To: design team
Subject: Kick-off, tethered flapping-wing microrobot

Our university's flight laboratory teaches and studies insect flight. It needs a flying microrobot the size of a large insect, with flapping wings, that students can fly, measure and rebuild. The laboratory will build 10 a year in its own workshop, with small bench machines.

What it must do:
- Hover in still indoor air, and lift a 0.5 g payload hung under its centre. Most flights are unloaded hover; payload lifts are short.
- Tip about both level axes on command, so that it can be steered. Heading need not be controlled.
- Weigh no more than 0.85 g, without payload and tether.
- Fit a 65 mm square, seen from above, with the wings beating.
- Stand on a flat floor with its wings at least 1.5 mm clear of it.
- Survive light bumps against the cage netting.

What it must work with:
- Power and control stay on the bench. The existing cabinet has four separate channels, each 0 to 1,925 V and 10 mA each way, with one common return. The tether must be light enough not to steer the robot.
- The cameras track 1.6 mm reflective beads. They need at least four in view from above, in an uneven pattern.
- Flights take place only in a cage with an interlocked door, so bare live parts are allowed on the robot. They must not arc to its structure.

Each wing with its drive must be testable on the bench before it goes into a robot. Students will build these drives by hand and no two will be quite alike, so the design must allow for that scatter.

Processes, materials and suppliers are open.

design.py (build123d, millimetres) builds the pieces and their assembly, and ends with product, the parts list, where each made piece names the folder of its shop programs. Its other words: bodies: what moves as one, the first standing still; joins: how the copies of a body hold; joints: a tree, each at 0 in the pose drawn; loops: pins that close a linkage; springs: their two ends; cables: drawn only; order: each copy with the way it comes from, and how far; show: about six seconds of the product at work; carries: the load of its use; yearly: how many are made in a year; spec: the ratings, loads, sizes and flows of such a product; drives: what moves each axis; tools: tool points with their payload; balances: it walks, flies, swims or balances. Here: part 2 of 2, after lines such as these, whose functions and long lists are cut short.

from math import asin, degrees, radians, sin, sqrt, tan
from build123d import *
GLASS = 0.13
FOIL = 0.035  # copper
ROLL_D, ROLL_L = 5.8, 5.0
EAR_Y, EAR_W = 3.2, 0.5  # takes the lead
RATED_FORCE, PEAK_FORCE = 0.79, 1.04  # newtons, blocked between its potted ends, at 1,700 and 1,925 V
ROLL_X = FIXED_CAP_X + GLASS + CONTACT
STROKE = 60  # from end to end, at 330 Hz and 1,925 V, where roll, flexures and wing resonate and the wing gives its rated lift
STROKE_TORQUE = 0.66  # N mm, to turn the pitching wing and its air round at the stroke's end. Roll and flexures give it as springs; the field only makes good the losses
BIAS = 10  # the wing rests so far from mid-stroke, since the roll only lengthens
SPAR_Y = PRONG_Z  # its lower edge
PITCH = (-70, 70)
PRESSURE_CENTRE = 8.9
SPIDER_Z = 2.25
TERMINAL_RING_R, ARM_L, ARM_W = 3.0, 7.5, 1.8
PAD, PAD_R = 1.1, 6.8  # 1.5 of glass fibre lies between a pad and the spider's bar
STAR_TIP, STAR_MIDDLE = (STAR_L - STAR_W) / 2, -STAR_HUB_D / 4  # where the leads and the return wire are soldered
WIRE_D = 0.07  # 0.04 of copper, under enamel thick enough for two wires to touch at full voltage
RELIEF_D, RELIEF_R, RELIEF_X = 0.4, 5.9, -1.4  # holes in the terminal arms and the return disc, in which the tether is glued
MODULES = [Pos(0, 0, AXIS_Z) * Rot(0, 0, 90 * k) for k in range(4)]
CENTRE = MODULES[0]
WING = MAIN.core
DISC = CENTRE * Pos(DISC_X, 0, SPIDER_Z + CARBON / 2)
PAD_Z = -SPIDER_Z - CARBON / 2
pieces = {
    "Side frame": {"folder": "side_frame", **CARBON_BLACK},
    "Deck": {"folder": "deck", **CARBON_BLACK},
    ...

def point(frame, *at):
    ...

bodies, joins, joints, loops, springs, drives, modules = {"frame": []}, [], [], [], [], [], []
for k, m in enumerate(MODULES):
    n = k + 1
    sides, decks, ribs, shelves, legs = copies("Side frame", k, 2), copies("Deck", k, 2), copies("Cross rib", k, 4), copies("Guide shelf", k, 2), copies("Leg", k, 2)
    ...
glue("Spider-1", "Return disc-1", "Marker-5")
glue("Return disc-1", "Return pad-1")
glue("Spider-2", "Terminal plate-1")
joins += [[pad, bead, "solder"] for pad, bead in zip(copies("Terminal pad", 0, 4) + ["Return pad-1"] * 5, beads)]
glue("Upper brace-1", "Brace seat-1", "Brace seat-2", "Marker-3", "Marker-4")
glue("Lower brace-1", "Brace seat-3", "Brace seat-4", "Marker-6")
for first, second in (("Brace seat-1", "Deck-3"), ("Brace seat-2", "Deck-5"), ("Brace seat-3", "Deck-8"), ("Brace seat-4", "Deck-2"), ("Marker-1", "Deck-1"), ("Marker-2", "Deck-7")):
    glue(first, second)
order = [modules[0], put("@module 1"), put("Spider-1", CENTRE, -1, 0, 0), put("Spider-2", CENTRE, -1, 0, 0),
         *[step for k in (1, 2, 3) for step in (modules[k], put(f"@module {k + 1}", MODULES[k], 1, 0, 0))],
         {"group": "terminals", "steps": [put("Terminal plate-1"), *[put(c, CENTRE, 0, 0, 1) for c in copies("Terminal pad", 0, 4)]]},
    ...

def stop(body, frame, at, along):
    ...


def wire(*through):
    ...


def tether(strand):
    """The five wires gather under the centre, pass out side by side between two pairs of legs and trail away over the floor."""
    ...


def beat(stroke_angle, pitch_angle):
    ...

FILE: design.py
# Each module is filmed from 100 to 500 Hz at a rising voltage before it flies, and its amplifier is capped where the beat reaches STROKE, at 1,925 V at most.
# Actuator n: amplifier n, tether wire n, terminal pad n, slack lead, moving contact layer, live electrodes, return electrodes, fixed contact layer, lead, return pad, return wire.
# The wire is soldered to the pads and fixed to the ears of the contact layers with conductive glue.
# No brake, encoder or sensor is on board: cameras track the markers. Pads and contacts lie bare, so the robot runs only in a cage with an interlocked door.
# The tether runs on for a metre to plugs on the amplifiers' cabinet, which has the stop button, current limits and bleed resistors; it ends on the floor
cables = []
ON_PAD = PAD_Z + FOIL + WIRE_D / 2
ON_STAR = GLASS + FOIL + WIRE_D / 2
UNDER_ARM = (((3.6, -0.6, -4.2), (-1, -0.6, -0.3)), ((3.4, 0.2, -4.6), (-1, 0.2, -0.3)), ((3.4, 0.6, -4.4), (-1, 0.6, -0.3)))  # place and way
for k, m in enumerate(MODULES):
    arm, star = m * Rot(0, 0, 45), DISC * Rot(0, 0, 45 + 90 * k)
    cables.append(wire(stop(f"cap {k + 1}", m, (ROLL_X + ROLL_L - WIRE_D / 2, EAR_Y, 0), (0, 0, -1)), stop("frame", m, (8.8, 3.8, -3.2), (-1, 0.2, 0)),
                       stop("frame", arm, (ARM_L + 0.8, 0, ON_PAD + 0.1), (-1, 0.3, 0.1)), stop("frame", arm, (PAD_R + PAD / 4, 0, ON_PAD), (-1, 0, 0))))
    cables.append(wire(stop("frame", m, (ROLL_X + WIRE_D / 2, EAR_Y, 0), (0, 0, 1)), stop("frame", m, (4.2, 2.9, SPIDER_Z + 0.6), (-1, -0.5, 0.1)),
                       stop("frame", star, (STAR_TIP, 0, ON_STAR), (-1, 0, -0.05))))
    # The wire of the arm that points along the tether leaves outward; the other three turn in under the ring
    inward = [stop("frame", arm, *place) for place in UNDER_ARM[k:k + 1]]
    cables.append(wire(stop("frame", arm, (PAD_R, 0, ON_PAD), (-1, 0, 0.6)), stop("frame", arm, (RELIEF_R, 0, PAD_Z - GLASS / 2), (-0.5, 0, -1)),
                       *inward, *tether((2, 0, -1, -2)[k])))
cables.append(wire(stop("frame", DISC, (STAR_MIDDLE, 0, ON_STAR), (-1, 0, 0.6)), stop("frame", DISC, (RELIEF_X, 0, GLASS / 2), (-0.5, 0, -1)),
                   stop("frame", CENTRE, (0, 0, -SPIDER_Z), (0.3, -0.1, -1)), *tether(1)))

product = {
    "name": "Soft-actuated flapping-wing microrobot",
    "yearly": 10,
    "pieces": pieces,
    "bodies": bodies,
    "joins": joins,
    "joints": joints,
    "loops": loops,
    "springs": springs,
    "drives": drives,
    "tools": [{"on": "Spider-2", "at": point(CENTRE, 0, 0, -SPIDER_Z), "payload_kg": 0.0005}],
    "balances": True,
    "cables": cables,
    "order": order,
    "show": [beat(STROKE / 2, 0), *[beat(0, PITCH[1]), beat(-STROKE / 2, 0), beat(0, PITCH[0]), beat(STROKE / 2, 0)] * 4, beat(BIAS, 0)],
    "carries": [{"on": ["Spider-2"], "newtons": 0.005}],
    "spec": {
        "grams": 0.78,
        "size": [55.6, 55.6, None],  # over opposite wing tips
        "volts": 1925,
        "work": [{"drive": f"actuator {n}", "by": "motor", "out": f"stroke {n}", "travel": STROKE, "newtons": STROKE_TORQUE, "rated": PEAK_FORCE} for n in (1, 2, 3, 4)],
        # Each wing's rated lift, at its centre of pressure
        "loads": [{"on": f"Spar skin-{2 * k + 1}", "newtons": 0.004, "way": [0, 0, 1], "at": point(m * WING, PRESSURE_CENTRE, 0, SPAR_Y)} for k, m in enumerate(MODULES)],
    },
}
